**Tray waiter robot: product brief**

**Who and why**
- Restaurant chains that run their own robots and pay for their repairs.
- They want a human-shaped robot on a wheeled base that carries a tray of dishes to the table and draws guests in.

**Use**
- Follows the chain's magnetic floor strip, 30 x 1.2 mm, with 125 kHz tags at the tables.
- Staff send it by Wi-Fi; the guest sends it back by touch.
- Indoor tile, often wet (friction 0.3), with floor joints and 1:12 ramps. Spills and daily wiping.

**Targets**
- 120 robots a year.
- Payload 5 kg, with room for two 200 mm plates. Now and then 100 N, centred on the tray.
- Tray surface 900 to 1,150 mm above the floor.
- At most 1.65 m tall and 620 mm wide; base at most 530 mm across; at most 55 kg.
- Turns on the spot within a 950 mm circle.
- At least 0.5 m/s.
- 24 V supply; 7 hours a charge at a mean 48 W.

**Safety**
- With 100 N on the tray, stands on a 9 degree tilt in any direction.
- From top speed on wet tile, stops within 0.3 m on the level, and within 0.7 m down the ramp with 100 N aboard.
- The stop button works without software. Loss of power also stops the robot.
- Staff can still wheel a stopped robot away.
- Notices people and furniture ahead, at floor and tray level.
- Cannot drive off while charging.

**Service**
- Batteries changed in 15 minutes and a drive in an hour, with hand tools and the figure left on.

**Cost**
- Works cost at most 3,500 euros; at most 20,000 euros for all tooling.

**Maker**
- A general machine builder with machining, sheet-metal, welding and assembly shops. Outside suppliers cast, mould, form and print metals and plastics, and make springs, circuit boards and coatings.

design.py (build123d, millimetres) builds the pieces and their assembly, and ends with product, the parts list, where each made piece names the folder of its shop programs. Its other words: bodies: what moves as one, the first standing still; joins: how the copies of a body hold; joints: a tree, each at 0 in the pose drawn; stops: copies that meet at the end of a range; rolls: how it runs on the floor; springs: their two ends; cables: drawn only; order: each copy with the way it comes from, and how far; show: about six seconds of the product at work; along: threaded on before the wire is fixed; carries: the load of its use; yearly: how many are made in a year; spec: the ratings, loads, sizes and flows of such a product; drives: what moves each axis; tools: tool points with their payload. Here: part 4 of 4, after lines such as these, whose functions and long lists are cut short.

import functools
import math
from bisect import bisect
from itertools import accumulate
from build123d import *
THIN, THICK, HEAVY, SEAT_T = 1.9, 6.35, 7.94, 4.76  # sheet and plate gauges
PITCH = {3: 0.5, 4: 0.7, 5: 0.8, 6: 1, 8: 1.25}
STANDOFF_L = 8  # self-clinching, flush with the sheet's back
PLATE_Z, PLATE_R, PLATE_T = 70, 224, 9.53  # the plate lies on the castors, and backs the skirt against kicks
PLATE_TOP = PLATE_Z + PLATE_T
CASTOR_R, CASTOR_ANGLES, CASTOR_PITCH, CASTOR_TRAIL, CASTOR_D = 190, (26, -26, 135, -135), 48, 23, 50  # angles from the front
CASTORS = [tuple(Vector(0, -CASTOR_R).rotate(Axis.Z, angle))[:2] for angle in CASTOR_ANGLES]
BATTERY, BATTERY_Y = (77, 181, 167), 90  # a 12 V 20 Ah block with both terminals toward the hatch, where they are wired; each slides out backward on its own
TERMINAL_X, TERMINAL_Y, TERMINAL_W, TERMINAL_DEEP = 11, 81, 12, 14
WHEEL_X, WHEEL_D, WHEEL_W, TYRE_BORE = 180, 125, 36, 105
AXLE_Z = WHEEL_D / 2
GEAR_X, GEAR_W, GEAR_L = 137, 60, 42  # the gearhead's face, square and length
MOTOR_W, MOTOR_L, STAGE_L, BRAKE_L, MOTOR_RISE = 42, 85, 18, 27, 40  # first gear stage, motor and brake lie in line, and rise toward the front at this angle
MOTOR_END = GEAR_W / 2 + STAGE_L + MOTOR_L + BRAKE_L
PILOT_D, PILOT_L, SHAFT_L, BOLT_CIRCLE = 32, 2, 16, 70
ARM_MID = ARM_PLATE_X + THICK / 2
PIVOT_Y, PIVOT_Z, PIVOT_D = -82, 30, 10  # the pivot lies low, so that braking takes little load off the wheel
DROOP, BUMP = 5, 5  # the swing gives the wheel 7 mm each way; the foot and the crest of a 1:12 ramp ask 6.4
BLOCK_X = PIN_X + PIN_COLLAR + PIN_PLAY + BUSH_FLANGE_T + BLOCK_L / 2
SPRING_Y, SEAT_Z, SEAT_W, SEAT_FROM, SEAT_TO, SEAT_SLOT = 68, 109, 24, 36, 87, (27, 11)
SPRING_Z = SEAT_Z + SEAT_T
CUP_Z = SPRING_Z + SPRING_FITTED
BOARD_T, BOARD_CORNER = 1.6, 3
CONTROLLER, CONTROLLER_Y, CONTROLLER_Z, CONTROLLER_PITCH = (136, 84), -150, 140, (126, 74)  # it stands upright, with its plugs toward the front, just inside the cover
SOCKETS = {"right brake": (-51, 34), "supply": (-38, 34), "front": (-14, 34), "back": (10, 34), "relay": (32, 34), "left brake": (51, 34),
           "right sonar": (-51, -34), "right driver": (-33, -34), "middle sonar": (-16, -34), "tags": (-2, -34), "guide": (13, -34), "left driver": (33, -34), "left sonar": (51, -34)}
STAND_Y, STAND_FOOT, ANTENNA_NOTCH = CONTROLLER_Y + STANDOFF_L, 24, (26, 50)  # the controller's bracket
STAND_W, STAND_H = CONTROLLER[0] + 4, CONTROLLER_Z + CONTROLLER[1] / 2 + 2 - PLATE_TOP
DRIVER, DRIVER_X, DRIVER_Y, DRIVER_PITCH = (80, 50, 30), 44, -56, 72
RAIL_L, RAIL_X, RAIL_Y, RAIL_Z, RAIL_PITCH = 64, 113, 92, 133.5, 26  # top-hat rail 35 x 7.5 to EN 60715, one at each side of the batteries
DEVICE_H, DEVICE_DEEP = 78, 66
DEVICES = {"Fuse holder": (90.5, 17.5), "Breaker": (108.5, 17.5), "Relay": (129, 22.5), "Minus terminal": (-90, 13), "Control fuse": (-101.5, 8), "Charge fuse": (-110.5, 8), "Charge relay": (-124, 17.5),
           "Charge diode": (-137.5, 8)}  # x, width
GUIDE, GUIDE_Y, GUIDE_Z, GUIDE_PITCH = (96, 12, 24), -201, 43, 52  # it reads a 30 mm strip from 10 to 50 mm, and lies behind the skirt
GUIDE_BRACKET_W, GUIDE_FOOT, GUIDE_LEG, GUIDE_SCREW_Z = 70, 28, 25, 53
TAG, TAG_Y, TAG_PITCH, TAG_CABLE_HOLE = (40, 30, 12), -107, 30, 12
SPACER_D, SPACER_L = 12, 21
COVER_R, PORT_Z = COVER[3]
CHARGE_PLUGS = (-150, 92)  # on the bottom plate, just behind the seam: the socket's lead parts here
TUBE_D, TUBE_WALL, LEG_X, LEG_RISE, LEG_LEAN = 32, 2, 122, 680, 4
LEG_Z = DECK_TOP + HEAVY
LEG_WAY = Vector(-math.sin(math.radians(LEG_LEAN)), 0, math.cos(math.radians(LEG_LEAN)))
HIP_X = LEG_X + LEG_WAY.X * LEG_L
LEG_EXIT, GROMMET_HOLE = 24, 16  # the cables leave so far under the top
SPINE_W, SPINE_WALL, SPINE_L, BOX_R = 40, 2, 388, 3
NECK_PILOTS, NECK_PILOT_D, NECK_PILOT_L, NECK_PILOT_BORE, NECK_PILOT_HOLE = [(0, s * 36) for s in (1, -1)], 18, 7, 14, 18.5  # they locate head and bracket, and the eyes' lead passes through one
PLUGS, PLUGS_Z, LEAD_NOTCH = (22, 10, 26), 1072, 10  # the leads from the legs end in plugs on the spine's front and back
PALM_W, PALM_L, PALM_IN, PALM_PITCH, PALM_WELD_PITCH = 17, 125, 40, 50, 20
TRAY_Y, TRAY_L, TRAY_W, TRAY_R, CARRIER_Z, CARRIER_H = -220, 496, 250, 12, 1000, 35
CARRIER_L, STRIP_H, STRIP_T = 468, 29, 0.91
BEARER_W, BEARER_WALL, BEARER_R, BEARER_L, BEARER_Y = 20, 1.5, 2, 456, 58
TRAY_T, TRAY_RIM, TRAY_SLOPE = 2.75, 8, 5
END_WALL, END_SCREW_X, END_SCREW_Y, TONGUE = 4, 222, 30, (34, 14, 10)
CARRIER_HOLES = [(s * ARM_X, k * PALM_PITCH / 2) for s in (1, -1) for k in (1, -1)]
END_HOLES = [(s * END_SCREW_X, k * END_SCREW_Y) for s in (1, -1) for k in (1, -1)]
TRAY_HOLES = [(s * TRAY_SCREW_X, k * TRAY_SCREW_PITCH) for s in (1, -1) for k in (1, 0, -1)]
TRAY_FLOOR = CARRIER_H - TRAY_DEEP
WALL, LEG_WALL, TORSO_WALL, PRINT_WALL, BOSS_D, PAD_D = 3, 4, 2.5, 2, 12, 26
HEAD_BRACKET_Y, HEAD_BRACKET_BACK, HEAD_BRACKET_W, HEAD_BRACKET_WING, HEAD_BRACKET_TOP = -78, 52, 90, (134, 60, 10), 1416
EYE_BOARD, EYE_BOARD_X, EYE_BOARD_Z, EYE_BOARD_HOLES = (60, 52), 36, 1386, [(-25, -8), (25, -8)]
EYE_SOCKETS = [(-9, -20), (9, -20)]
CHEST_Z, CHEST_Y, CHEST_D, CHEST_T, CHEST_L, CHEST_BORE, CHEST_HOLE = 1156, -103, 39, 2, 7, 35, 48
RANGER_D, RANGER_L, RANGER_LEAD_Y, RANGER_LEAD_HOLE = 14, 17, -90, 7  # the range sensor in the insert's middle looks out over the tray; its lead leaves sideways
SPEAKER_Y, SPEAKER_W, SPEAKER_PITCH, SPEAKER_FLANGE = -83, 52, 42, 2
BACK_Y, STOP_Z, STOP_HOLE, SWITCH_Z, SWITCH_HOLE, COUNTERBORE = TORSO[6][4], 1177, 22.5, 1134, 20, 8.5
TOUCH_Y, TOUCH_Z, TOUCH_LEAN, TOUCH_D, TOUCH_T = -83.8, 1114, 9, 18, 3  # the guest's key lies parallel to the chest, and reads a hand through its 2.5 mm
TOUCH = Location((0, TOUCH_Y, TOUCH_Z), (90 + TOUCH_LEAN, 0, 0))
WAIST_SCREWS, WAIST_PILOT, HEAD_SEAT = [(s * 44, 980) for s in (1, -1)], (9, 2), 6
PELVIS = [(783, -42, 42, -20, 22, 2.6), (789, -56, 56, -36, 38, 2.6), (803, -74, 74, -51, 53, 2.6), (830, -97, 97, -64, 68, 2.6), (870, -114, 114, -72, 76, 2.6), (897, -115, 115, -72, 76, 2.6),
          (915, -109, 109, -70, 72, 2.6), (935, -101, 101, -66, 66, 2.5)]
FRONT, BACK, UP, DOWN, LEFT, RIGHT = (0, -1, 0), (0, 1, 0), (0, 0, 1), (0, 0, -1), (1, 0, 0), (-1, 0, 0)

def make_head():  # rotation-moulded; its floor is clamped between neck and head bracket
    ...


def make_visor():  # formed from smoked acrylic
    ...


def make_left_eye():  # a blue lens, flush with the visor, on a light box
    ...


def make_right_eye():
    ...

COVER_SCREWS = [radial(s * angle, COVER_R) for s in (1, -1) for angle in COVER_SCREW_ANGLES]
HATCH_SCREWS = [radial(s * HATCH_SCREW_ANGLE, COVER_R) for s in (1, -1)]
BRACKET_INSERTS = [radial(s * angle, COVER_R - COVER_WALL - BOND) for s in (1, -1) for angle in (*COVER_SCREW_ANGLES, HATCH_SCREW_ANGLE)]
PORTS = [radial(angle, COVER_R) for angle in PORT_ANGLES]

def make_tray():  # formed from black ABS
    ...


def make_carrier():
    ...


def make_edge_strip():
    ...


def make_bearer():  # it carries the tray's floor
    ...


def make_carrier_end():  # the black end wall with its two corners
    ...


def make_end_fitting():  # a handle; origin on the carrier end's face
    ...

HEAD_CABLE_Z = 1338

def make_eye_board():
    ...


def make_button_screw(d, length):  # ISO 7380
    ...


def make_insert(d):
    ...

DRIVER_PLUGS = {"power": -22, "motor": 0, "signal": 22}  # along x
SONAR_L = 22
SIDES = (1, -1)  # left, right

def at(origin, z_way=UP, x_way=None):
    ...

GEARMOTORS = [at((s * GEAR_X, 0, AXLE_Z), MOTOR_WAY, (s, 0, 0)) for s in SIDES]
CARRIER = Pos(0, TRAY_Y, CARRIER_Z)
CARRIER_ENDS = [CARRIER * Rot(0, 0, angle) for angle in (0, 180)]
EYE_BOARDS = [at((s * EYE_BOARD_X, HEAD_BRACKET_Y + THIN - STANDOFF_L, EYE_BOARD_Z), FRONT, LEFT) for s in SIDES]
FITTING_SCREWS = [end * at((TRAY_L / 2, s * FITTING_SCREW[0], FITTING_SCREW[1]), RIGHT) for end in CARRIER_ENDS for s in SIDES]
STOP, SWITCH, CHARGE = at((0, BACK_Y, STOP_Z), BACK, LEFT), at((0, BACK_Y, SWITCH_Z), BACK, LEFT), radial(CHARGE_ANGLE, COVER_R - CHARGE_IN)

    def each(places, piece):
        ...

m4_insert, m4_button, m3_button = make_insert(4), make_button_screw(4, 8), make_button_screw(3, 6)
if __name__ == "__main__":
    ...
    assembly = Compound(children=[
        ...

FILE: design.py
        *each(EYE_BOARDS, make_eye_board()),  # Eye board
        *each([p * Pos(x, y, BOARD_T) for p in EYE_BOARDS for x, y in EYE_BOARD_HOLES], m3_button),  # Eye board screw
        make_head(),  # Head-1
        make_visor(),  # Visor-1
        make_left_eye(),  # Left eye-1
        make_right_eye(),  # Right eye-1
        CARRIER * make_carrier(),  # Carrier-1
        *each([CARRIER * Pos(x, y, THIN) for x, y in CARRIER_HOLES], make_button_screw(6, 30)),  # Carrier screw
        *each([CARRIER * at((-BEARER_L / 2, s * BEARER_Y, THIN + BEARER_W / 2), LEFT, BACK) for s in SIDES], make_bearer()),  # Bearer
        *each([end * at((0, -TRAY_W / 2, CARRIER_H - STRIP_H / 2), FRONT, LEFT) for end in CARRIER_ENDS], make_edge_strip()),  # Edge strip
        *each(CARRIER_ENDS, make_carrier_end()),  # Carrier end
        *each([CARRIER * at((x, y, THIN), DOWN) for x, y in END_HOLES], m4_insert),  # End insert
        *each([CARRIER * at((x, y, 0), DOWN) for x, y in END_HOLES], make_button_screw(4, 10)),  # End screw
        *each([end * Pos(TRAY_L / 2, 0) for end in CARRIER_ENDS], make_end_fitting()),  # End fitting
        *each(FITTING_SCREWS, m4_insert),  # Fitting insert
        *each([p * Pos(0, 0, END_WALL) for p in FITTING_SCREWS], make_button_screw(4, 12)),  # Fitting screw
        CARRIER * make_tray(),  # Tray-1
        *each([CARRIER * Pos(x, y, TRAY_FLOOR) for x, y in TRAY_HOLES], make_insert(3)),  # Tray insert
        *each([CARRIER * Pos(x, y, TRAY_FLOOR + TRAY_T) for x, y in TRAY_HOLES], make_button_screw(3, 8)),  # Tray screw
    ])


# ---- The product
def made(material, finish, *names, **more):
    return {name: {"folder": name.lower().replace(" ", "_"), "material": material, "finish": finish, **more} for name in names}


def standard(size, *names):
    return {name: {"bought": size} for name in names}


def unit(what, finish, grams, material="steel", **more):
    return {"bought": what, "material": material, "finish": finish, "grams": grams, **more}


def thread(d, start, end, male=False, pitch=None):
    return {"male": male, "d": d, "pitch": pitch or PITCH[d], "from": list(start), "to": list(end)}


def paired(*names):
    return [f"{side} {name}" for name in names for side in ("Left", "Right")]


def copies(name, count, first=1, step=1):
    return [f"{name}-{first + k * step}" for k in range(count)]


def put(names, way, travel, **more):
    return {"put": names.split(", ") if isinstance(names, str) else names, "from": list(way), "travel": travel, **more}


def singly(names, way, travel):
    return [put([name], way, travel) for name in names]


def first(name):
    return {"put": [name]}


def group(name, steps, way, travel):
    """Built aside, then put in as one."""
    return [{"group": name, "steps": steps}, put("@" + name, way, travel)]


def cable(d, finish, *corners, end="chassis", start="chassis"):
    """A run from corner to corner, with bends of three diameters' radius or more."""
    corners, through = [Vector(c) for c in corners], []
    for a, b, c in zip(corners, corners[1:], corners[2:]):
        u, v = (b - a).normalized(), (c - b).normalized()
        cut = max(3.1 * d * math.tan(math.radians(u.get_angle(v)) / 2), 3)
        through += [(b - u * cut, u), (b + v * cut, v)]
    through = [(corners[0], (corners[1] - corners[0]).normalized()), *through, (corners[-1], (corners[-1] - corners[-2]).normalized())]
    through = [t for t, after in zip(through, through[1:]) if (after[0] - t[0]).dot(t[1]) > 1] + through[-1:]
    bodies = [start, *["chassis"] * (len(through) - 2), end]
    return {"d": d, "finish": finish, "through": [[on, [round(v, 2) for v in p], [round(v, 3) for v in way]] for on, (p, way) in zip(bodies, through)]}


GEARMOTOR = "brushless gear motor 24 V 60 W, 3000 rpm, 42 mm frame, Hall sensors, spring-applied brake 0.056 N m 3 W, matched to its gearbox to give 2.4 N m at the shaft, planetary and bevel gearbox 30:1 that can be driven back, 60 mm face, 3.5 N m"
CASTOR = "swivel castor, top plate 60 x 60, 50 x 20 rubber, 40 kg"
STOP_BUTTON = "emergency stop button 22 mm, 40 mm head, twist release, 1 NC"
ROCKER = "round rocker switch, hole 20, on-off-(on), 10 A 250 V"
SOCKET = "round charging socket, M16 panel thread, 3 pins, 24 V 7 A"
GROMMET = "rubber grommet for a 16 mm hole, 16 x 12, 2 mm panel"
STEEL, POWDER = "mild steel S235", "dark grey paint"

# All screws that go into metal in the base and the frame get medium threadlocker, which no join names
pieces = {
    **made("PA6", "white paint", "Head", "Pelvis", *paired("leg")),
    **made("ABS", "white paint", "Torso front", "Torso back"),
    **made("PA12", "white paint", "Speaker mount", "Back mount", "End fitting", *paired("foot", "shoulder cap", "forearm", "hand")),
    **made("PA12", "black paint", "Neck", "Chest insert", "Waist front", "Waist back", "Sensor bezel", "Carrier end", *paired("hip", "ankle", "sole", "upper arm")),
    **made("PA12", "white plastic", *paired("cover bracket")),
    **made("resin", "#1f55e0 plastic", *paired("eye")),
    **made("acrylic", "#0c0d10 plastic", "Visor"),
    **made("ABS", "black plastic", "Base top", "Top spacer", "Tray"),
    **made("HDPE", "white plastic", "Base cover", "Hatch"),
    **made(STEEL, POWDER, "Bottom plate", "Deck", "Battery cradle", "Swing arm", "Spring seat", "Pivot pin", "Leg flange", "Leg tube", "Leg cap", "Hip plate", "Spine", "Shoulder bar", "Bar end", "Arm tube", "Arm lug", "Palm plate"),
    **made(STEEL, "zinc steel", "Rail bracket", "Battery bar", "Pivot block"),
    **made("free-cutting steel 11SMnPb30", "zinc steel", "Pillar", "Spring cup"),
    **made("steel C45", "blackened steel", "Axle", "Coupling", "Hub ring"),
    **made("spring steel", "blackened steel", "Spring"),
    **made("aluminium 6061-T6", "aluminium", "Bearing housing", "Wheel hub", "Spacer"),
    **made("aluminium 5052-H32", "aluminium", "Guide bracket", "Controller bracket", "Head bracket"),
    **made("aluminium 5052-H32", "black paint", "Carrier"),
    **made("aluminium 6063-T6", "aluminium", "Bearer"),
    **made("stainless steel 304", "stainless steel", "Edge strip"),
    **made("foam", "black rubber", "End pad"),
    **made("felt", "dark grey", "Battery pad"),
    **made("FR4", "green", "Controller", "Eye board"),
    **standard("ISO4762 M3x8", "Speaker screw"),
    **standard("ISO4762 M4x12", "Waist screw", "Bracket screw"),
    **standard("ISO4762 M4x16", "Neck screw"),
    **standard("ISO4762 M4x40", "Tag reader screw"),
    **standard("ISO4762 M4x45", "Bar screw"),
    **standard("ISO4762 M4x50", "Collar screw"),
    **standard("ISO4762 M5x16", "Block screw"),
    **standard("ISO4762 M5x25", "Gearmotor screw"),
    **standard("ISO4762 M6x60", "Battery bar screw"),
    **standard("ISO4762 M8x16", "Leg screw", "Hip screw", "Arm screw"),
    **standard("ISO4762 M8x20", "Pillar screw"),
    **standard("ISO4017 M8x100", "Guide bolt"),
    **standard("ISO7380 M3x6", "Controller screw", "Eye board screw"),
    **standard("ISO7380 M4x6", "Rail screw"),
    **standard("ISO7380 M4x8", "Driver screw", "Controller bracket screw", "Rail bracket screw", "Guide bracket screw", "Guide sensor screw"),
    **standard("ISO7380 M4x10", "End screw"),
    **standard("ISO7380 M4x12", "Fitting screw", "Cover screw", "Hatch screw"),
    **standard("ISO7380 M5x12", "Hub screw"),
    **standard("ISO7380 M5x16", "Top screw"),
    **standard("ISO7380 M6x8", "Castor screw", "Cradle screw"),
    **standard("ISO7380 M6x30", "Carrier screw"),
    **standard("ISO10642 M8x20", "Deck screw"),
    **standard("ISO4026 M4x5", "Set screw"),
    **standard("ISO4035 M8", "Lock nut"),
    **standard("ISO2338 4x16", "Block dowel"),
    **standard("ISO2338 5x16", "Arm dowel"),
    **standard("MAGNET 10x3", "Cap magnet"),
    **standard("INSERT M4x8", "Waist insert", "Torso insert", "Neck insert", "End insert", "Fitting insert", "Bracket insert"),
    **standard("INSERT M3x6", "Speaker insert", "Tray insert"),
    **standard("CLINCH M4", "Clinch nut", "Head nut"),
    **standard("STANDOFF M3x8", "Standoff", "Eye standoff"),
    **standard("BEARING 6001", "Bearing outer ring", "Bearing inner ring"),
    "Castor plate": unit(CASTOR, "zinc steel", 86),
    "Castor fork": unit(CASTOR, "zinc steel", 93),
    "Castor wheel": unit(CASTOR, "grey", 33, "rubber"),
    "Gearmotor": unit(GEARMOTOR, "black paint", 1850, threads=[thread(5, (0, y, z), (-13, y, z)) for y in (BOLT_CIRCLE / 8 ** 0.5, -BOLT_CIRCLE / 8 ** 0.5) for z in (y, -y)]),
    "Gearmotor shaft": unit(GEARMOTOR, "bright steel", 32),
    "Tyre": unit("polyurethane tyre ring 125 x 36, bore 105", "dark grey rubber", 150, "polyurethane"),
    "Key": unit("parallel key DIN6885 A 4 x 4 x 10, steel C45", "bright steel", 1.15, "steel C45"),
    "Pivot bush": unit("flanged sintered bush 10 x 16 x 10, flange 22 x 3", "bronze", 11.6, "sintered bronze"),
    "Pivot circlip": unit("shaft circlip DIN 471 10 x 1, groove 9.6 x 1.1", "blackened steel", 0.43, "spring steel", flexible=True),
    "Bearing circlip": unit("bore circlip DIN 472 28 x 1.2, groove 29.4 x 1.3", "blackened steel", 1.8, "spring steel", flexible=True),
    "Hub washer": unit("large or penny washer M5, 20 x 1.2, zinc steel", "zinc steel", 2.8),
    "Buffer": unit("hollow rubber buffer 16 x 8.5 x 16", "black rubber", 2.8, "rubber"),
    "Leg grommet": unit(GROMMET, "black rubber", 1.4, "rubber", flexible=True),  # it bends round the tube
    "Deck grommet": unit("rubber sleeve grommet for a 24 mm hole, bore 20, 16 mm panel", "black rubber", 4, "rubber"),
    "Head grommet": unit(GROMMET, "black rubber", 1.4, "rubber"),
    "Tray screw": unit("self-sealing button head screw M3x8, stainless A2, silicone under the head", "stainless steel", 0.6, "stainless steel 304", threads=[thread(3, (0, 0, 0), (0, 0, -8), True)]),
    "Battery": unit("sealed lead-acid traction battery 12 V 20 Ah, 181 x 77 x 167, both terminals at one end", "dark grey plastic", 6300, "ABS"),
    "Motor driver": unit("brushless motor driver 24 V 8 A, RS-485, speed loop, current limit and stop input", "black paint", 180, "aluminium"),
    "Rail": unit("top-hat rail EN 60715 35 x 7.5, 64 long", "zinc steel", 23),
    "Fuse holder": unit("rail fuse holder with 20 A fuse 10 x 38", "white plastic", 65, "PA6"),
    "Charge fuse": unit("rail fuse terminal with 6.3 A ceramic fuse 5 x 20, 1500 A DC", "grey plastic", 20, "PA6"),
    "Control fuse": unit("rail fuse terminal with 2 A ceramic fuse 5 x 20, 1500 A DC", "grey plastic", 20, "PA6"),
    "Breaker": unit("rail circuit breaker 16 A, 1 pole, 60 V DC", "light grey plastic", 110, "PA6"),
    "Relay": unit("rail power relay 25 A, coil 24 V 1 W", "light grey plastic", 130, "PA6"),
    "Charge relay": unit("rail relay 10 A, 1 changeover contact, coil 24 V 0.5 W", "light grey plastic", 70, "PA6"),
    "Charge diode": unit("rail diode terminal 6 A 100 V", "grey plastic", 20, "PA6"),
    "Charge plugs": unit("latching wire-to-wire plugs, 3 ways, 9 A, on a self-adhesive base", "white plastic", 7, "PA6"),
    "Minus terminal": unit("rail distribution terminal 32 A, 6 ways", "blue plastic", 40, "PA6"),
    "Guide sensor": unit("magnetic guide sensor, 8 Hall points, 24 V 1 W", "black plastic", 110, "ABS", threads=[thread(4, (s * GUIDE_PITCH / 2, 0, GUIDE_SCREW_Z - GUIDE_Z), (s * GUIDE_PITCH / 2, -9, GUIDE_SCREW_Z - GUIDE_Z)) for s in SIDES]),
    "Tag reader": unit("RFID reader 125 kHz, 5 V 0.4 W", "black plastic", 30, "ABS"),
    "Ultrasonic sensor": unit("ultrasonic sensor 42 kHz, 16 mm, 0.15 to 5 m with no dead zone (what is nearer reads as 0.15 m), 5 V 0.1 W", "dark grey plastic", 12, "ABS"),
    "Speaker": unit("voice loudspeaker, 52 mm square frame, 8 ohm 5 W", "zinc steel", 106),
    "Touch key": unit("self-adhesive capacitive touch key, 18 mm, reads through 8 mm, 5 V 0.01 W", "black plastic", 2, "ABS"),
    "Touch pad": unit("self-adhesive conductive foam pad 12 x 8", "grey", 0.2, "foam"),
    "Range sensor": unit("infrared time-of-flight sensor, 14 mm, 8 x 8 zones over 60 x 60 degrees, 0.02 to 3 m, serial, 5 V 0.4 W", "black plastic", 5, "ABS"),
    "Back plugs": unit("latching wire-to-wire plugs, keyed against each other, 2 + 3 ways, 3 A, on a self-adhesive base", "white plastic", 6, "PA6"),
    "Front plugs": unit("latching wire-to-wire plugs, keyed against each other, 2 + 2 + 3 + 3 ways, 3 A, on a self-adhesive base", "white plastic", 7, "PA6"),
    "Stop button": unit(STOP_BUTTON, "black plastic", 14, "PA6", threads=[thread(22, (0, 0, -13), (0, 0, -0.5), True, 1.5)]),
    "Stop button head": unit(STOP_BUTTON, "red plastic", 14, "PA6"),
    "Stop button nut": unit(STOP_BUTTON, "grey plastic", 4, "PA6", threads=[thread(22, (0, 0, -8), (0, 0, -2), pitch=1.5)]),
    "Stop button contacts": unit(STOP_BUTTON, "grey plastic", 17, "PA6"),
    "Power switch": unit(ROCKER, "black plastic", 4.1, "PA6"),
    "Power switch rocker": unit(ROCKER, "black plastic", 1.6, "PC"),
    "Charge socket": unit(SOCKET, "nickel", 12, "zinc", threads=[thread(16, (0, 0, 0), (0, 0, 11.5), True, 1)]),
    "Charge socket nut": unit(SOCKET, "nickel", 1.4, "brass", threads=[thread(16, (0, 0, 0), (0, 0, 2), pitch=1)]),
    "Socket cap": unit("push-on rubber cap for a 16 mm round socket", "black rubber", 1.4, "rubber"),
}

bodies, joints, joins, stops, springs, drives, order = {"chassis": []}, [], [], [], [], [], [first("Bottom plate-1")]
for n, (s, side) in enumerate(zip(SIDES, ("left", "right")), 1):
    arm, wheel, out, inward = f"{side} swing arm", f"{side} wheel", (s, 0, 0), (-s, 0, 0)
    outer_rings, inner_rings, bushes, keys = (copies(name, count, n, 2) for name, count in (("Bearing outer ring", 2), ("Bearing inner ring", 2), ("Pivot bush", 2), ("Key", 3)))
    bodies[arm] = [f"{name}-{n}" for name in ("Swing arm", "Spring seat", "Pivot pin", "Pivot circlip", "Gearmotor", "Bearing housing", "Bearing circlip")] + outer_rings + copies("Gearmotor screw", 4, 4 * n - 3)
    bodies[wheel] = [f"{name}-{n}" for name in ("Axle", "Gearmotor shaft", "Coupling", "Set screw", "Hub ring", "Wheel hub", "Tyre", "Hub washer", "Hub screw")] + inner_rings + keys
    joints += [{"name": arm, "type": "hinge", "on": "chassis", "moves": arm, "at": [s * BLOCK_X, PIVOT_Y, PIVOT_Z], "axis": LEFT, "range": [-DROOP, BUMP]},
               {"name": wheel, "type": "hinge", "on": arm, "moves": wheel, "at": [s * WHEEL_X, 0, AXLE_Z], "axis": LEFT}]
    stops += [{"joint": arm, "at": -DROOP, "between": [f"Spring seat-{n}", f"Buffer-{n}"]}, {"joint": arm, "at": BUMP, "between": [f"Spring seat-{n}", f"Buffer-{n + 2}"]}]
    springs += [{"copy": f"Spring-{n}", "from": ["chassis", [s * ARM_MID, SPRING_Y, CUP_Z]], "to": [arm, [s * ARM_MID, SPRING_Y, SPRING_Z]]}]
    drives += [{"joint": wheel, "by": [f"Gearmotor-{n}", f"Gearmotor shaft-{n}"], "rated": 3.5, "peak": 7, "speed": 600, "brake": True}]  # 100 rpm: 0.65 m/s
    joins += [[f"Spring seat-{n}", f"Swing arm-{n}", "weld"], [f"Pivot pin-{n}", f"Swing arm-{n}", "weld"]]  # MAG fillets
    joins += [[f"Tyre-{n}", f"Wheel hub-{n}", "glue"]]
    joins += [[ring, f"Axle-{n}", "press"] for ring in inner_rings] + [[bush, f"Pivot block-{n}", "press"] for bush in bushes]
    order += group(f"{side} drive", [
        first(f"Swing arm-{n}"), put(f"Pivot pin-{n}", out, 20), put(f"Spring seat-{n}", UP, 20),
        *group(f"{side} pivot", [first(f"Pivot block-{n}"), put(bushes[:1], inward, 20), put(bushes[1:], out, 20)], out, 50), put(f"Pivot circlip-{n}", out, 10),
        *group(f"{side} housing", [
            first(f"Bearing housing-{n}"),
            *group(f"{side} axle", [first(f"Axle-{n}"), put([inner_rings[0], outer_rings[0]], inward, 40), put([inner_rings[1], outer_rings[1]], out, 40), put(keys[1:2], UP, 10),
                                    put(f"Coupling-{n}", inward, 30), put(f"Set screw-{n}", DOWN, 10)], out, 70),
            put(f"Bearing circlip-{n}", out, 25)], inward, 80),
        *group(f"{side} gearmotor", [{"put": [f"Gearmotor-{n}", f"Gearmotor shaft-{n}"]}, put(keys[:1], UP, 10)], inward, 30),
        put(copies("Gearmotor screw", 4, 4 * n - 3), out, 40), put(f"Hub ring-{n}", out, 30), put(keys[2:], UP, 10),
        *group(f"{side} road wheel", [first(f"Wheel hub-{n}"), put(f"Tyre-{n}", out, 50)], out, 60), put(f"Hub washer-{n}", out, 10), put(f"Hub screw-{n}", out, 20)], out, 160)
order += [put(copies("Block dowel", 4), UP, 20), put(copies("Block screw", 4), UP, 20), put(copies("Buffer", 2), BACK, 40), put(copies("Spring", 2), UP, 20),
          *(step for n in (1, 2) for step in group(f"spring cup {n}", [first(f"Spring cup-{n}"), put(f"Buffer-{n + 2}", DOWN, 15)], UP, 55)),
          put(copies("Guide bolt", 2), UP, 120), put(copies("Lock nut", 2), DOWN, 15)]
joins += [[dowel, "Bottom plate-1", "press"] for dowel in copies("Block dowel", 4)] + [[f"Buffer-{n + 2}", f"Spring cup-{n}", "glue"] for n in (1, 2)]

for n, (x, y) in enumerate(CASTORS, 1):
    fork, wheel = f"castor {n} swivel", f"castor {n} wheel"
    bodies |= {fork: [f"Castor fork-{n}"], wheel: [f"Castor wheel-{n}"]}
    joints += [{"name": fork, "type": "hinge", "on": "chassis", "moves": fork, "at": [x, y, PLATE_Z], "axis": UP},
               {"name": wheel, "type": "hinge", "on": fork, "moves": wheel, "at": [x, y + CASTOR_TRAIL, CASTOR_D / 2], "axis": LEFT}]
    order += [put(f"Castor plate-{n}, Castor fork-{n}, Castor wheel-{n}", DOWN, 20)]

bodies |= {"stop button": ["Stop button head-1"], "power switch": ["Power switch rocker-1"]}
joints += [{"name": "stop button", "type": "slide", "on": "chassis", "moves": "stop button", "at": [0, BACK_Y, STOP_Z], "axis": FRONT, "range": [0, 5]},
           {"name": "power switch", "type": "hinge", "on": "chassis", "moves": "power switch", "at": [0, BACK_Y, SWITCH_Z], "axis": RIGHT, "range": [0, 20]}]

CHARGE_WAY, TOUCH_WAY = CHARGE.z_axis.direction, TOUCH.z_axis.direction
order += [
    *singly(copies("Castor screw", 16), DOWN, 15), put("Battery cradle-1", DOWN, 20), put(copies("Cradle screw", 4), DOWN, 15),
    *group("guide", [first("Guide bracket-1"), put("Guide sensor-1", FRONT, 20), put(copies("Guide sensor screw", 2), BACK, 15)], DOWN, 20), put(copies("Guide bracket screw", 2), DOWN, 15),
    put(copies("Spacer", 2), DOWN, 20), put("Tag reader-1", DOWN, 20), put(copies("Tag reader screw", 2), DOWN, 45),
    *group("controller bracket", [first("Controller bracket-1"), put(copies("Standoff", 4), BACK, 15)], UP, 20), put(copies("Controller bracket screw", 2), UP, 15),
    put("Controller-1", FRONT, 20), put(copies("Controller screw", 4), FRONT, 15), put(copies("Motor driver", 2), UP, 20), put(copies("Driver screw", 4), UP, 15),
    *(step for n in (1, 2) for step in group(f"rail bracket {n}", [first(f"Rail bracket-{n}"), put(copies("Clinch nut", 2, 2 * n - 1), FRONT, 10)], UP, 20)),
    put(copies("Rail bracket screw", 4), UP, 15), put(copies("Rail", 2), BACK, 20), put(copies("Rail screw", 4), BACK, 15),
    *singly([f"{name}-1" for name in DEVICES], BACK, 20), {"put": ["Charge plugs-1"], "path": [[0, 0, 10], [-50, 0, 0]]}, put("End pad-1", BACK, 20),
    *group("deck", [
        first("Deck-1"), put(copies("Battery pad", 2), DOWN, 10), put(copies("Pillar", 4), DOWN, 20), put(copies("Deck screw", 4), UP, 25),
        put("Top spacer-1", UP, 20), put("Base top-1", UP, 20), put(copies("Top screw", 4), UP, 25),
        *(step for n in (1, 2) for step in group(f"leg tube {n}", [first(f"Leg tube-{n}"), put(f"Leg flange-{n}", DOWN, 20), put(f"Leg cap-{n}", UP, 20)], UP, 30)),
        *singly(copies("Leg screw", 8), DOWN, 25), put(copies("Deck grommet", 2), DOWN, 25)], UP, 200),
    put(copies("Pillar screw", 4), DOWN, 25)]
joins += [[insert, f"{paired('cover bracket')[k // 3]}-1", "press"] for k, insert in enumerate(copies("Bracket insert", 6))] + [["Socket cap-1", "Charge socket-1", "press"]]
joins += [[f"Clinch nut-{k + 1}", f"Rail bracket-{k // 2 + 1}", "press"] for k in range(4)] + [[name, "Controller bracket-1", "press"] for name in copies("Standoff", 4)]
joins += [[f"{name}-1", "Rail-1" if x > 0 else "Rail-2", "snap"] for name, (x, _) in DEVICES.items()]
joins += [[name, "Bottom plate-1", "glue"] for name in ("Charge plugs-1", "End pad-1")] + [["End pad-2", "Battery bar-1", "glue"]] + [[pad, "Deck-1", "glue"] for pad in copies("Battery pad", 2)]
joins += [pair for n in (1, 2, 3) for pair in ([f"Sensor bezel-{n}", "Base cover-1", "snap"], [f"Ultrasonic sensor-{n}", f"Sensor bezel-{n}", "glue"])]

for n, (s, side) in enumerate(zip(SIDES, ("Left", "Right")), 1):
    along = (s * LEG_WAY.X, 0, LEG_WAY.Z)
    sole, foot, ankle, leg, hip = (f"{side} {name}-1" for name in ("sole", "foot", "ankle", "leg", "hip"))
    order += [*group(f"{side} leg shells", [first(foot), put([sole], DOWN, 20), put([ankle], along, 30), put([leg], along, 30), put([hip], along, 140)], along, 700), put(f"Leg grommet-{n}", (-s, 0, 0), 15)]
    joins += [[f"Leg tube-{n}", f"Leg flange-{n}", "weld"], [f"Leg tube-{n}", f"Leg cap-{n}", "weld"]]  # MAG, all round
    joins += [[f"Leg grommet-{n}", f"Leg tube-{n}", "snap"]]
    joins += [[a, b, "glue"] for a, b in ((sole, foot), (foot, ankle), (ankle, leg), (leg, hip), (hip, "Pelvis-1"), (ankle, f"Leg tube-{n}"), (hip, f"Leg tube-{n}"))]

order += [
    put("Pelvis-1", UP, 130),  # now each leg's lead is fed down through its grommet, plug first, and plugged in: the base is still open all round
    *group("upper frame", [first("Spine-1"), put("Hip plate-1", DOWN, 20), *(put(f"{name}-{n}", (s, 0, 0), 20) for name in ("Shoulder bar", "Bar end") for n, s in enumerate(SIDES, 1)),
                           *(put(copies("Arm dowel", 2, 2 * n - 1), (s, 0, 0), 20) for n, s in enumerate(SIDES, 1))], UP, 60),
    put(copies("Hip screw", 2), UP, 310), put("Back plugs-1", BACK, 20), put("Front plugs-1", FRONT, 20),
    *group("waist front", [first("Waist front-1"), put(copies("Waist insert", 2), BACK, 15)], FRONT, 80), put("Waist back-1", BACK, 80), put(copies("Waist screw", 2), BACK, 60),
    *group("head", [
        first("Neck-1"), put("Neck insert-1", FRONT, 15), put("Head-1", UP, 20),
        {"group": "eye boards", "steps": [first("Head bracket-1"), put(copies("Head nut", 4), UP, 10), put(copies("Eye standoff", 4), BACK, 15), put("Head grommet-1", FRONT, 15),
                                          put(copies("Eye board", 2), FRONT, 20), put(copies("Eye board screw", 4), FRONT, 15)]},
        {"put": ["@eye boards"], "path": [[0, 0, 48], [0, -200, 0]]},  # through the head's window
        put(copies("Neck screw", 4), DOWN, 110),
        *group("visor", [first("Visor-1"), put("Left eye-1, Right eye-1", BACK, 50)], FRONT, 100)], UP, 100),
    put("Collar screw-1", BACK, 60),
    *group("torso front", [first("Torso front-1"),
                           *group("speaker", [first("Speaker mount-1"), put(copies("Torso insert", 2) + copies("Speaker insert", 4), BACK, 15), put("Touch key-1", TOUCH_WAY, 15), put("Touch pad-1", TOUCH_WAY, 15),
                                              *group("chest insert", [first("Chest insert-1"), put("Range sensor-1", BACK, 20)], FRONT, 25),
                                              put("Speaker-1", BACK, 80), put(copies("Speaker screw", 4), BACK, 15)], BACK, 110)], FRONT, 120),
    *group("torso back", [first("Torso back-1"), put("Back mount-1", FRONT, 100), put("Stop button-1, Stop button head-1", BACK, 60), put("Stop button nut-1", FRONT, 50), put("Stop button contacts-1", FRONT, 50),
                          put("Power switch-1, Power switch rocker-1", BACK, 30)], BACK, 120),
    put(copies("Bar screw", 2), BACK, 120)]
joins += [["Spine-1", name, "weld"] for name in ("Hip plate-1", *copies("Shoulder bar", 2))] + [[f"Bar end-{n}", f"Shoulder bar-{n}", "weld"] for n in (1, 2)]  # MAG, all round
joins += [[name, "Spine-1", "glue"] for name in ("Back plugs-1", "Front plugs-1")] + [["Head grommet-1", "Head bracket-1", "snap"], ["Power switch-1", "Torso back-1", "snap"]]
joins += [[f"Arm dowel-{k + 1}", f"Bar end-{k // 2 + 1}", "press"] for k in range(4)]
joins += [["Touch key-1", "Speaker mount-1", "glue"], ["Touch pad-1", "Touch key-1", "glue"], ["Range sensor-1", "Chest insert-1", "glue"]]
joins += [["Waist front-1", "Pelvis-1", "glue"], ["Chest insert-1", "Speaker mount-1", "glue"], ["Speaker mount-1", "Torso front-1", "glue"], ["Back mount-1", "Torso back-1", "glue"]]

for n, (s, side) in enumerate(zip(SIDES, ("Left", "Right")), 1):
    upper, fore, hand, cap = (f"{side} {name}-1" for name in ("upper arm", "forearm", "hand", "shoulder cap"))
    tube, screws, magnets = f"Arm tube-{n}", copies("Arm screw", 2, 2 * n - 1), copies("Cap magnet", 2, 2 * n - 1)
    order += [*group(f"{side} arm", [first(tube), put(f"Arm lug-{n}", UP, 40), put(f"Palm plate-{n}", FRONT, PALM_IN + 10), put([upper], UP, 250), put([fore], FRONT, 330), put([hand], FRONT, 120)], (s, 0, 0), 50),
              put(screws, (s, 0, 0), 55), *group(f"{side} cap", [first(cap), put(magnets, (-s, 0, 0), 50)], (s, 0, 0), 80)]
    joins += [[f"Arm lug-{n}", tube, "weld"], [f"Palm plate-{n}", tube, "weld"], [upper, tube, "glue"], [hand, tube, "glue"], [fore, hand, "glue"]]
    joins += [pair for magnet, head in zip(magnets, screws) for pair in ([magnet, cap, "glue"], [magnet, head, "magnet"])]

order += [
    put(copies("Spacer", 4, 3), UP, 30),
    *group("carrier", [first("Carrier-1"), put(copies("Bearer", 2), UP, 40), put("Edge strip-1", FRONT, 10), put("Edge strip-2", BACK, 10),
                       *(step for n, s in enumerate(SIDES, 1) for step in group(f"carrier end {n}", [
                           first(f"Carrier end-{n}"), put(copies("End insert", 2, 2 * n - 1), DOWN, 15), put(copies("Tray insert", 3, 3 * n - 2), UP, 15),
                           *group(f"fitting {n}", [first(f"End fitting-{n}"), put(copies("Fitting insert", 2, 2 * n - 1), (-s, 0, 0), 15)], (s, 0, 0), 20),
                           put(copies("Fitting screw", 2, 2 * n - 1), (-s, 0, 0), 20)], (s, 0, 0), 40)),
                       put(copies("End screw", 4), DOWN, 15)], UP, 70),
    put(copies("Carrier screw", 4), UP, 40), put("Tray-1", UP, 25), put(copies("Tray screw", 6), UP, 15),
    # What follows comes off first for service. The hatch bares batteries and fuses; the cover bares controller, drivers, wheels and drives
    *group("cover", [
        first("Base cover-1"), *(put(f"{name}-{n}", port.z_axis.direction * way, 30) for n, port in enumerate(PORTS, 1) for name, way in (("Sensor bezel", 1), ("Ultrasonic sensor", -1))),
        *(step for n, name in enumerate(paired("cover bracket")) for step in group(name, [
            first(f"{name}-1"), *(put(f"Bracket insert-{k + 1}", BRACKET_INSERTS[k].z_axis.direction, 15) for k in range(3 * n, 3 * n + 3))], (-SIDES[n], 0, 0), 40)),
        *(put(f"Cover screw-{n}", place.z_axis.direction, 20) for n, place in enumerate(COVER_SCREWS, 1))], FRONT, 330),
    put(copies("Bracket screw", 2), UP, 20),
    *singly(copies("Battery", 2), BACK, 250),  # then their link and leads are screwed on from behind, with the fuse out
    *group("battery bar", [first("Battery bar-1"), put("End pad-2", FRONT, 10)], BACK, 60), put(copies("Battery bar screw", 2), UP, 65),
    *group("hatch", [first("Hatch-1"), put("Charge socket-1", -CHARGE_WAY, 50), put("Charge socket nut-1", CHARGE_WAY, 15), put("Socket cap-1", CHARGE_WAY, 15)], BACK, 180),
    *(put(f"Hatch screw-{n}", place.z_axis.direction, 20) for n, place in enumerate(HATCH_SCREWS, 1))]
joins += [["Visor-1", "Head-1", "glue"]]  # double-sided tape, which is cut with a cord to reach the eye boards
joins += [["Left eye-1", "Visor-1", "glue"], ["Right eye-1", "Visor-1", "glue"]]
joins += [[name, "Carrier-1", "glue"] for name in copies("Bearer", 2) + copies("Edge strip", 2)]  # structural tape, drawn without its thickness
joins += [[name, "Head bracket-1", "press"] for name in copies("Eye standoff", 4) + copies("Head nut", 4)]
for name, count, shell in (("Waist", 2, "Waist front-1"), ("Torso", 2, "Speaker mount-1"), ("Neck", 1, "Neck-1"), ("Speaker", 4, "Speaker mount-1")):
    joins += [[insert, shell, "press"] for insert in copies(f"{name} insert", count)]
joins += [[f"{name} insert-{k + 1}", f"{holder}-{k // count + 1}", "press"] for name, holder, count in (("End", "Carrier end", 2), ("Tray", "Carrier end", 3), ("Fitting", "End fitting", 2)) for k in range(2 * count)]

# Rails
#   24 V, 20 A: two 12 V 20 Ah blocks in series, fuse 20 A, breaker 16 A, on 2.5 mm2 wires. Every return goes to the minus terminal.
#   24 V drives, 2 x 5 A peak: breaker, relay 25 A, both motor drivers, on 2.5 mm2 wires.
#   24 V charging, 4 A: socket, charge plugs, charge fuse 6.3 A, the charge relay's open contact with the charge diode across it, breaker, on 1.5 mm2 wires.
#   24 V control, 0.7 A: breaker, the charge relay's closed contact, control fuse 2 A, 0.34 mm2 leads, the controller's own fuse, power switch at I, cut-off.
#     It feeds the guide sensor, the 5 V converter and, through the stop button, the relay's coil and both brakes (2 x 0.13 A).
#     The cut-off opens it at 22.7 V, without software, and closes it again at 23.9; the batteries then give under 0.1 mA.
#   24 V release, 0.26 A: the controller's own fuse, power switch held at II, both brakes.
#   5 V, 1 A, on the controller: ultrasonic sensors, range sensor, tag reader, audio amplifier, eyes, touch key, and the 3.3 V regulator of the Wi-Fi processor.
# Motors: three phases and Hall sensors in one cable to each driver, which brakes in service. Each driver (RS-485, brake line, pulses) and each spring brake has a cable from the controller.
# Stop: the button's closed contact lies in series with the relay's coil and the brakes' coils, so it cuts both drivers and lets the brakes fall in, without software.
#   So do the power switch, the cut-off and the controller. With the gear losses the brakes give 2.4 N m a wheel, 77 N in all, and the tyres pass 71 N of it on wet tile (friction 0.3).
# Release: while the power switch is held at II, against its spring, the brakes are lifted and the drives are dead, and 20 N wheel the robot along.
#   This needs neither stop button, cut-off nor processor, and lives on the charge that the cut-off leaves.
# Charging: the charger's plug links pin 3 to minus, which pulls the charge relay over. Only then is pin 1 live, and the control rail is dead, so that the robot cannot drive.
#   Batteries that are too low to pull the relay are charged through the diode until they can.
# Command: staff choose the table and read the battery's charge on a tablet, over Wi-Fi; the guest sends the robot back with the touch key.
# Guarding: it drives forward only. The ultrasonic sensors, fired in turn, watch the floor ahead, and the range sensor the room over and before the tray.
# The back lead (stop button, power switch) climbs the left leg, and the front lead (speaker, eyes, touch key, range sensor) the right; both have plugs at each end.
# The batteries' lugs wear rubber boots and the cables are tied; neither is drawn
POWER_D, MOTOR_D, HARNESS_D, SIGNAL_D, WIRE_D, LEAD_D = 3.5, 6, 5, 3.5, 2.5, 1.8
RED, BLACK, GREY = "red plastic", "black plastic", "grey plastic"
FUSE_X, BREAKER_X, RELAY_X, MINUS_X, CONTROL_FUSE_X, CHARGE_FUSE_X, CHARGE_RELAY_X, CHARGE_DIODE_X = (x for x, _ in DEVICES.values())
RAIL_TOP, RAIL_LOW = RAIL_Z + DEVICE_H / 2, RAIL_Z - DEVICE_H / 2
RAIL_RUN, LOW_RUN, TOP_RUN, LANES = RAIL_TOP + 11, RAIL_LOW - 11, 174, (81.5, 86, 90.5)  # heights, and ways along y between batteries and drives
PLUG_Z, SOCKET_Y, POWER_X, SIGNAL_X = PLATE_TOP + DRIVER[2], CONTROLLER_Y - BOARD_T - 1, DRIVER_X - DRIVER_PLUGS["power"], DRIVER_X - DRIVER_PLUGS["signal"]
LUG_X, LUG_Y, BEND_Y, SIDE_X = BATTERY[0] - TERMINAL_X, BATTERY_Y + TERMINAL_Y + 1, SOCKET_Y - 13, STAND_W / 2 + 4
LOOP_Y, LOOP_Z = -192, 150  # the ultrasonic sensors' leads hang in loops, which let the cover come 150 forward before they are unplugged
EYE_SOCKET_Y, EYE_SOCKET_Z = HEAD_BRACKET_Y + THIN - STANDOFF_L - BOARD_T - 3, EYE_BOARD_Z + EYE_SOCKETS[0][1] - 4
PLUGS_Y, PLUGS_TOP = (SPINE_W + PLUGS[1]) / 2, PLUGS_Z + PLUGS[2]
BACK_LOOP_X, STOP_LOOP_Z, SWITCH_LOOP_Z = 75, 1125, 1112  # the leads of stop button and power switch hang in loops, which let the torso's back come 120 off before they are unplugged


def from_socket(name, y=BEND_Y, shift=0):
    x, z = SOCKETS[name]
    return [(x + shift, SOCKET_Y, CONTROLLER_Z + z), (x + shift, y, CONTROLLER_Z + z)]


def onto_rail(x, y):
    return [(x, y, RAIL_RUN), (x, y, RAIL_TOP)]


def over_rail(start, end):
    return [*onto_rail(*start)[::-1], *onto_rail(*end)]


def under_rail(start, end):
    return [(*start, RAIL_LOW), (*start, LOW_RUN), (*end, LOW_RUN), (*end, RAIL_LOW)]


def round_stand(name, s, out, z, shift=0):
    """From a socket of the controller round its bracket's left (s = 1) or right edge, so far outside the shortest way and at that height."""
    return [*from_socket(name, BEND_Y - out, shift), (s * (SIDE_X + out), BEND_Y - out, z), (s * (SIDE_X + out), STAND_Y + 10, z)]


def to_rail(name, s, out, lane, x, y, shift=0):
    """From a socket of the controller's upper row, inside the pillar and along the batteries, to the top of a device."""
    return [*round_stand(name, s, out, 167, shift), (s * (60 + out), -112, 172), (s * (60 + out), -85, RAIL_RUN), (s * lane, -65, RAIL_RUN), (s * lane, RAIL_Y, RAIL_RUN), *onto_rail(x, y)]


def up_leg(name, s):
    """From a socket up a leg, round the hip plate and up the spine's back (s = 1) or front."""
    z = LEG_Z + LEG_RISE - LEG_EXIT
    return [*round_stand(name, s, 14, 161), (s * 56, -112, 164), (s * 56, -34, 174), (s * LEG_X, -34, 166), (s * LEG_X, 0, 166), (s * LEG_X, 0, LEG_Z + 20), (s * (HIP_X + 2), 0, z), (s * 38, 0, z - 2),
            (0, s * 45, z + 5), (0, s * 45, PELVIS[-1][0] + 5), (0, s * PLUGS_Y, WAIST_SCREWS[0][1] - 12), (0, s * PLUGS_Y, PLUGS_Z)]


def to_back(s, z, y, top):
    """From the plugs on the spine's back, in a loop to the left (s = 1) or right at that height, and up to a switch in the torso's back."""
    return [(s * 5, PLUGS_Y, PLUGS_TOP), (s * 5, PLUGS_Y, z), (s * BACK_LOOP_X, PLUGS_Y, z), (s * BACK_LOOP_X, y, z), (0, y, z), (0, y, top)]


def from_plugs(way, x):
    """From one of the charge plugs' three ways to the underside of a device."""
    start, lane, y = CHARGE_PLUGS[1] + 6 * way, CHARGE_PLUGS[0] + 12 - 3 * way, 139 + 5 * way
    return [(CHARGE_PLUGS[0], start, LOW_RUN), (lane, start, LOW_RUN), (lane, y, LOW_RUN), (x, y, LOW_RUN), (x, y, RAIL_LOW)]


cables = [cable(POWER_D, BLACK, *((s * TERMINAL_X, LUG_Y + behind, TOP_RUN) for s, behind in ((1, 0), (1, 14), (-1, 14), (-1, 0)))),
          *(cable(POWER_D, colour, (s * (LUG_X + TERMINAL_W / 2), LUG_Y, TOP_RUN), (s * 86, LUG_Y, TOP_RUN), *onto_rail(x, 136)) for s, x, colour in ((1, FUSE_X, RED), (-1, MINUS_X, BLACK))),
          cable(POWER_D, RED, *under_rail((FUSE_X, 140), (BREAKER_X, 126))),
          cable(POWER_D, RED, *over_rail((BREAKER_X, 134), (RELAY_X, 124))),
          cable(WIRE_D, RED, *onto_rail(BREAKER_X - 4, 122)[::-1], *((s * LANES[0], y, RAIL_RUN) for s, y in ((1, 122), (1, -32), (-1, -32), (-1, 122))), *onto_rail(CHARGE_RELAY_X, 122)),
          *(cable(POWER_D, colour, *onto_rail(x, y)[::-1], (s * LANES[1], RAIL_Y + 2, RAIL_RUN), (s * LANES[1], 20, RAIL_RUN), (s * LANES[1], -20, 140), *((s * (POWER_X + 5), DRIVER_Y, z) for z in (138, PLUG_Z)))
            for s, colour, x, y in ((1, RED, RELAY_X - 6, 113), (-1, BLACK, MINUS_X + 4, 116))),
          *(cable(POWER_D, colour, (x, DRIVER_Y, PLUG_Z), (x, DRIVER_Y, z), (x - 18, DRIVER_Y + 16, z), (18 - x, DRIVER_Y + 16, z), (-x, DRIVER_Y, z), (-x, DRIVER_Y, PLUG_Z))
            for colour, x, z in ((RED, POWER_X - 5, 123), (BLACK, POWER_X, 129))),
          cable(WIRE_D, RED, *over_rail((CHARGE_RELAY_X - 4, 130), (CHARGE_FUSE_X, 130))),
          cable(WIRE_D, RED, *under_rail((CHARGE_RELAY_X + 4, 126), (CONTROL_FUSE_X, 126))),
          cable(WIRE_D, RED, *over_rail((CHARGE_DIODE_X, 114), (CHARGE_RELAY_X + 4, 114))),
          cable(WIRE_D, RED, *under_rail((CHARGE_DIODE_X, 107), (CHARGE_RELAY_X + 4, 109))),
          *(cable(WIRE_D, colour, *from_plugs(way, x)) for colour, way, x in ((GREY, -1, CHARGE_RELAY_X + 5), (RED, 0, CHARGE_FUSE_X), (BLACK, 1, MINUS_X))),
          cable(MOTOR_D, BLACK, *((CHARGE_PLUGS[0] - PLUGS[2] - out, CHARGE_PLUGS[1], z) for out, z in ((0, LOW_RUN + 1), (20, LOW_RUN + 1), (20, 146))),
                *(CHARGE * Vertex(0, up, z) for up, z in ((46, -44), (0, -44), (0, -7.5)))),  # its loop lets the hatch come 110 back
          cable(LEAD_D, RED, *to_rail("supply", -1, 8, LANES[2] + 1.5, CONTROL_FUSE_X, 106, -2)),
          cable(LEAD_D, BLACK, *to_rail("supply", -1, 5, LANES[2] - 1, MINUS_X - 2, 108, 2)),
          cable(SIGNAL_D, GREY, *to_rail("relay", 1, 6, LANES[2], RELAY_X + 6, 104)),
          cable(SIGNAL_D, GREY, *from_socket("guide"), (SOCKETS["guide"][0], -180, LOW_RUN + 6), *((0, GUIDE_Y - GUIDE[1] / 2, z) for z in (LOW_RUN + 6, GUIDE_Z + GUIDE[2]))),
          cable(SIGNAL_D, GREY, *round_stand("tags", -1, 0, LOW_RUN), (-40, TAG_Y, 93), (0, TAG_Y, 93), (0, TAG_Y, PLATE_Z - SPACER_L)),
          cable(SIGNAL_D, GREY, *from_socket("middle sonar", LOOP_Y - 7), *((x, LOOP_Y - 7, z) for x, z in ((-60, 106), (-60, LOOP_Z), (0, LOOP_Z), (0, PORT_Z))), PORTS[1] * Vertex(0, 0, -SONAR_L)),
          cable(HARNESS_D, GREY, *up_leg("back", 1)),
          cable(HARNESS_D, GREY, *up_leg("front", -1)),
          cable(SIGNAL_D, GREY, *to_back(-1, STOP_LOOP_Z, BACK_Y - 39, STOP_Z - 14)),
          cable(SIGNAL_D, GREY, *to_back(1, SWITCH_LOOP_Z, BACK_Y - 19, SWITCH_Z - 5)),
          cable(SIGNAL_D, GREY, (-6, -PLUGS_Y, PLUGS_TOP), (-6, -PLUGS_Y, 1121), (0, SPEAKER_Y + 15, 1121), (0, SPEAKER_Y + 15, CHEST_Z - 21)),
          cable(SIGNAL_D, GREY, (6, -PLUGS_Y, PLUGS_TOP), (6, -PLUGS_Y, TOUCH_Z), (0, SPEAKER_Y + 20, TOUCH_Z), (0, TOUCH_Y + WALL, TOUCH_Z)),
          cable(WIRE_D, GREY, (9.5, -PLUGS_Y, PLUGS_TOP), (9.5, -PLUGS_Y, 1108), (30.5, -50, 1134), (30.5, RANGER_LEAD_Y, 1134), *((x, RANGER_LEAD_Y, CHEST_Z) for x in (30.5, RANGER_D / 2 + 1.5))),
          cable(SIGNAL_D, GREY, (0, -PLUGS_Y, PLUGS_TOP), (0, -PLUGS_Y, 1130), (*NECK_PILOTS[1], 1170), (*NECK_PILOTS[1], HEAD_CABLE_Z), (0, EYE_SOCKET_Y, HEAD_CABLE_Z),
                *((EYE_BOARD_X + EYE_SOCKETS[1][0], EYE_SOCKET_Y, z) for z in (HEAD_CABLE_Z, EYE_SOCKET_Z))),
          cable(SIGNAL_D, GREY, *((s * (EYE_BOARD_X + EYE_SOCKETS[0][0]), EYE_SOCKET_Y, EYE_SOCKET_Z - drop) for s, drop in ((1, 0), (1, 14), (-1, 14), (-1, 0))))]
for s, side, motor, port in zip(SIDES, ("left", "right"), GEARMOTORS, PORTS[::-2]):
    arm, behind = f"{side} swing arm", (port * Pos(0, 0, -SONAR_L - 16)).position
    cables += [cable(MOTOR_D, BLACK, *((s * DRIVER_X, DRIVER_Y, z) for z in (PLUG_Z, 160)), *(motor * Vertex(-GEAR_L / 2, s * (MOTOR_W / 2 + out), 100) for out in (24, 0)), end=arm),
               cable(SIGNAL_D, BLACK, *from_socket(f"{side} brake"), (s * 108, BEND_Y, 173), *(motor * Vertex(-GEAR_L / 2, 0, MOTOR_END + out) for out in (16, 0)), end=arm),
               cable(SIGNAL_D, GREY, *round_stand(f"{side} driver", s, 6, 94), (s * SIGNAL_X, -90, 138), *((s * SIGNAL_X, DRIVER_Y, z) for z in (138, PLUG_Z))),
               cable(SIGNAL_D, GREY, *from_socket(f"{side} sonar", LOOP_Y), (s * 14, LOOP_Y, 118), (s * 14, LOOP_Y, LOOP_Z), (behind.X, behind.Y, LOOP_Z), behind, port * Vertex(0, 0, -SONAR_L))]


product = {
    "name": "Humanoid tray waiter robot",
    "yearly": 120,
    "pieces": pieces,
    "bodies": bodies,
    "joins": joins,
    "joints": joints,
    "stops": stops,
    "springs": springs,
    "drives": drives,
    "rolls": {"along": FRONT, "wheels": [["left wheel", "Tyre-1"], ["right wheel", "Tyre-2"], *([f"castor {n} wheel", f"Castor wheel-{n}"] for n in (1, 2, 3, 4))]},
    "tools": [{"on": "Tray-1", "at": [0, TRAY_Y, CARRIER_Z + TRAY_FLOOR + TRAY_T], "payload_kg": 5}],
    "carries": [{"on": ["Tray-1"], "newtons": 100}],
    "cables": cables,
    "order": order,
    "show": [{"light": True, "seconds": 0.5},
             {"move": {"roll": 400, "left swing arm": 4, "right swing arm": 4}, "seconds": 1},
             {"move": {"roll": 800, "left swing arm": 0, "right swing arm": 0}, "seconds": 1},
             {"light": True, "seconds": 1.2},
             {"move": {"roll": 1000, **{f"castor {n} swivel": 25 if y < 0 else -25 for n, (_, y) in enumerate(CASTORS, 1)}}, "seconds": 0.8},
             {"move": {"roll": 1600, **{f"castor {n} swivel": 0 for n in (1, 2, 3, 4)}}, "seconds": 1.5}],
    "spec": {"size": [550, None, 1500], "grams": 50000, "volts": 24, "watts": 48, "run_hours": 7},
}
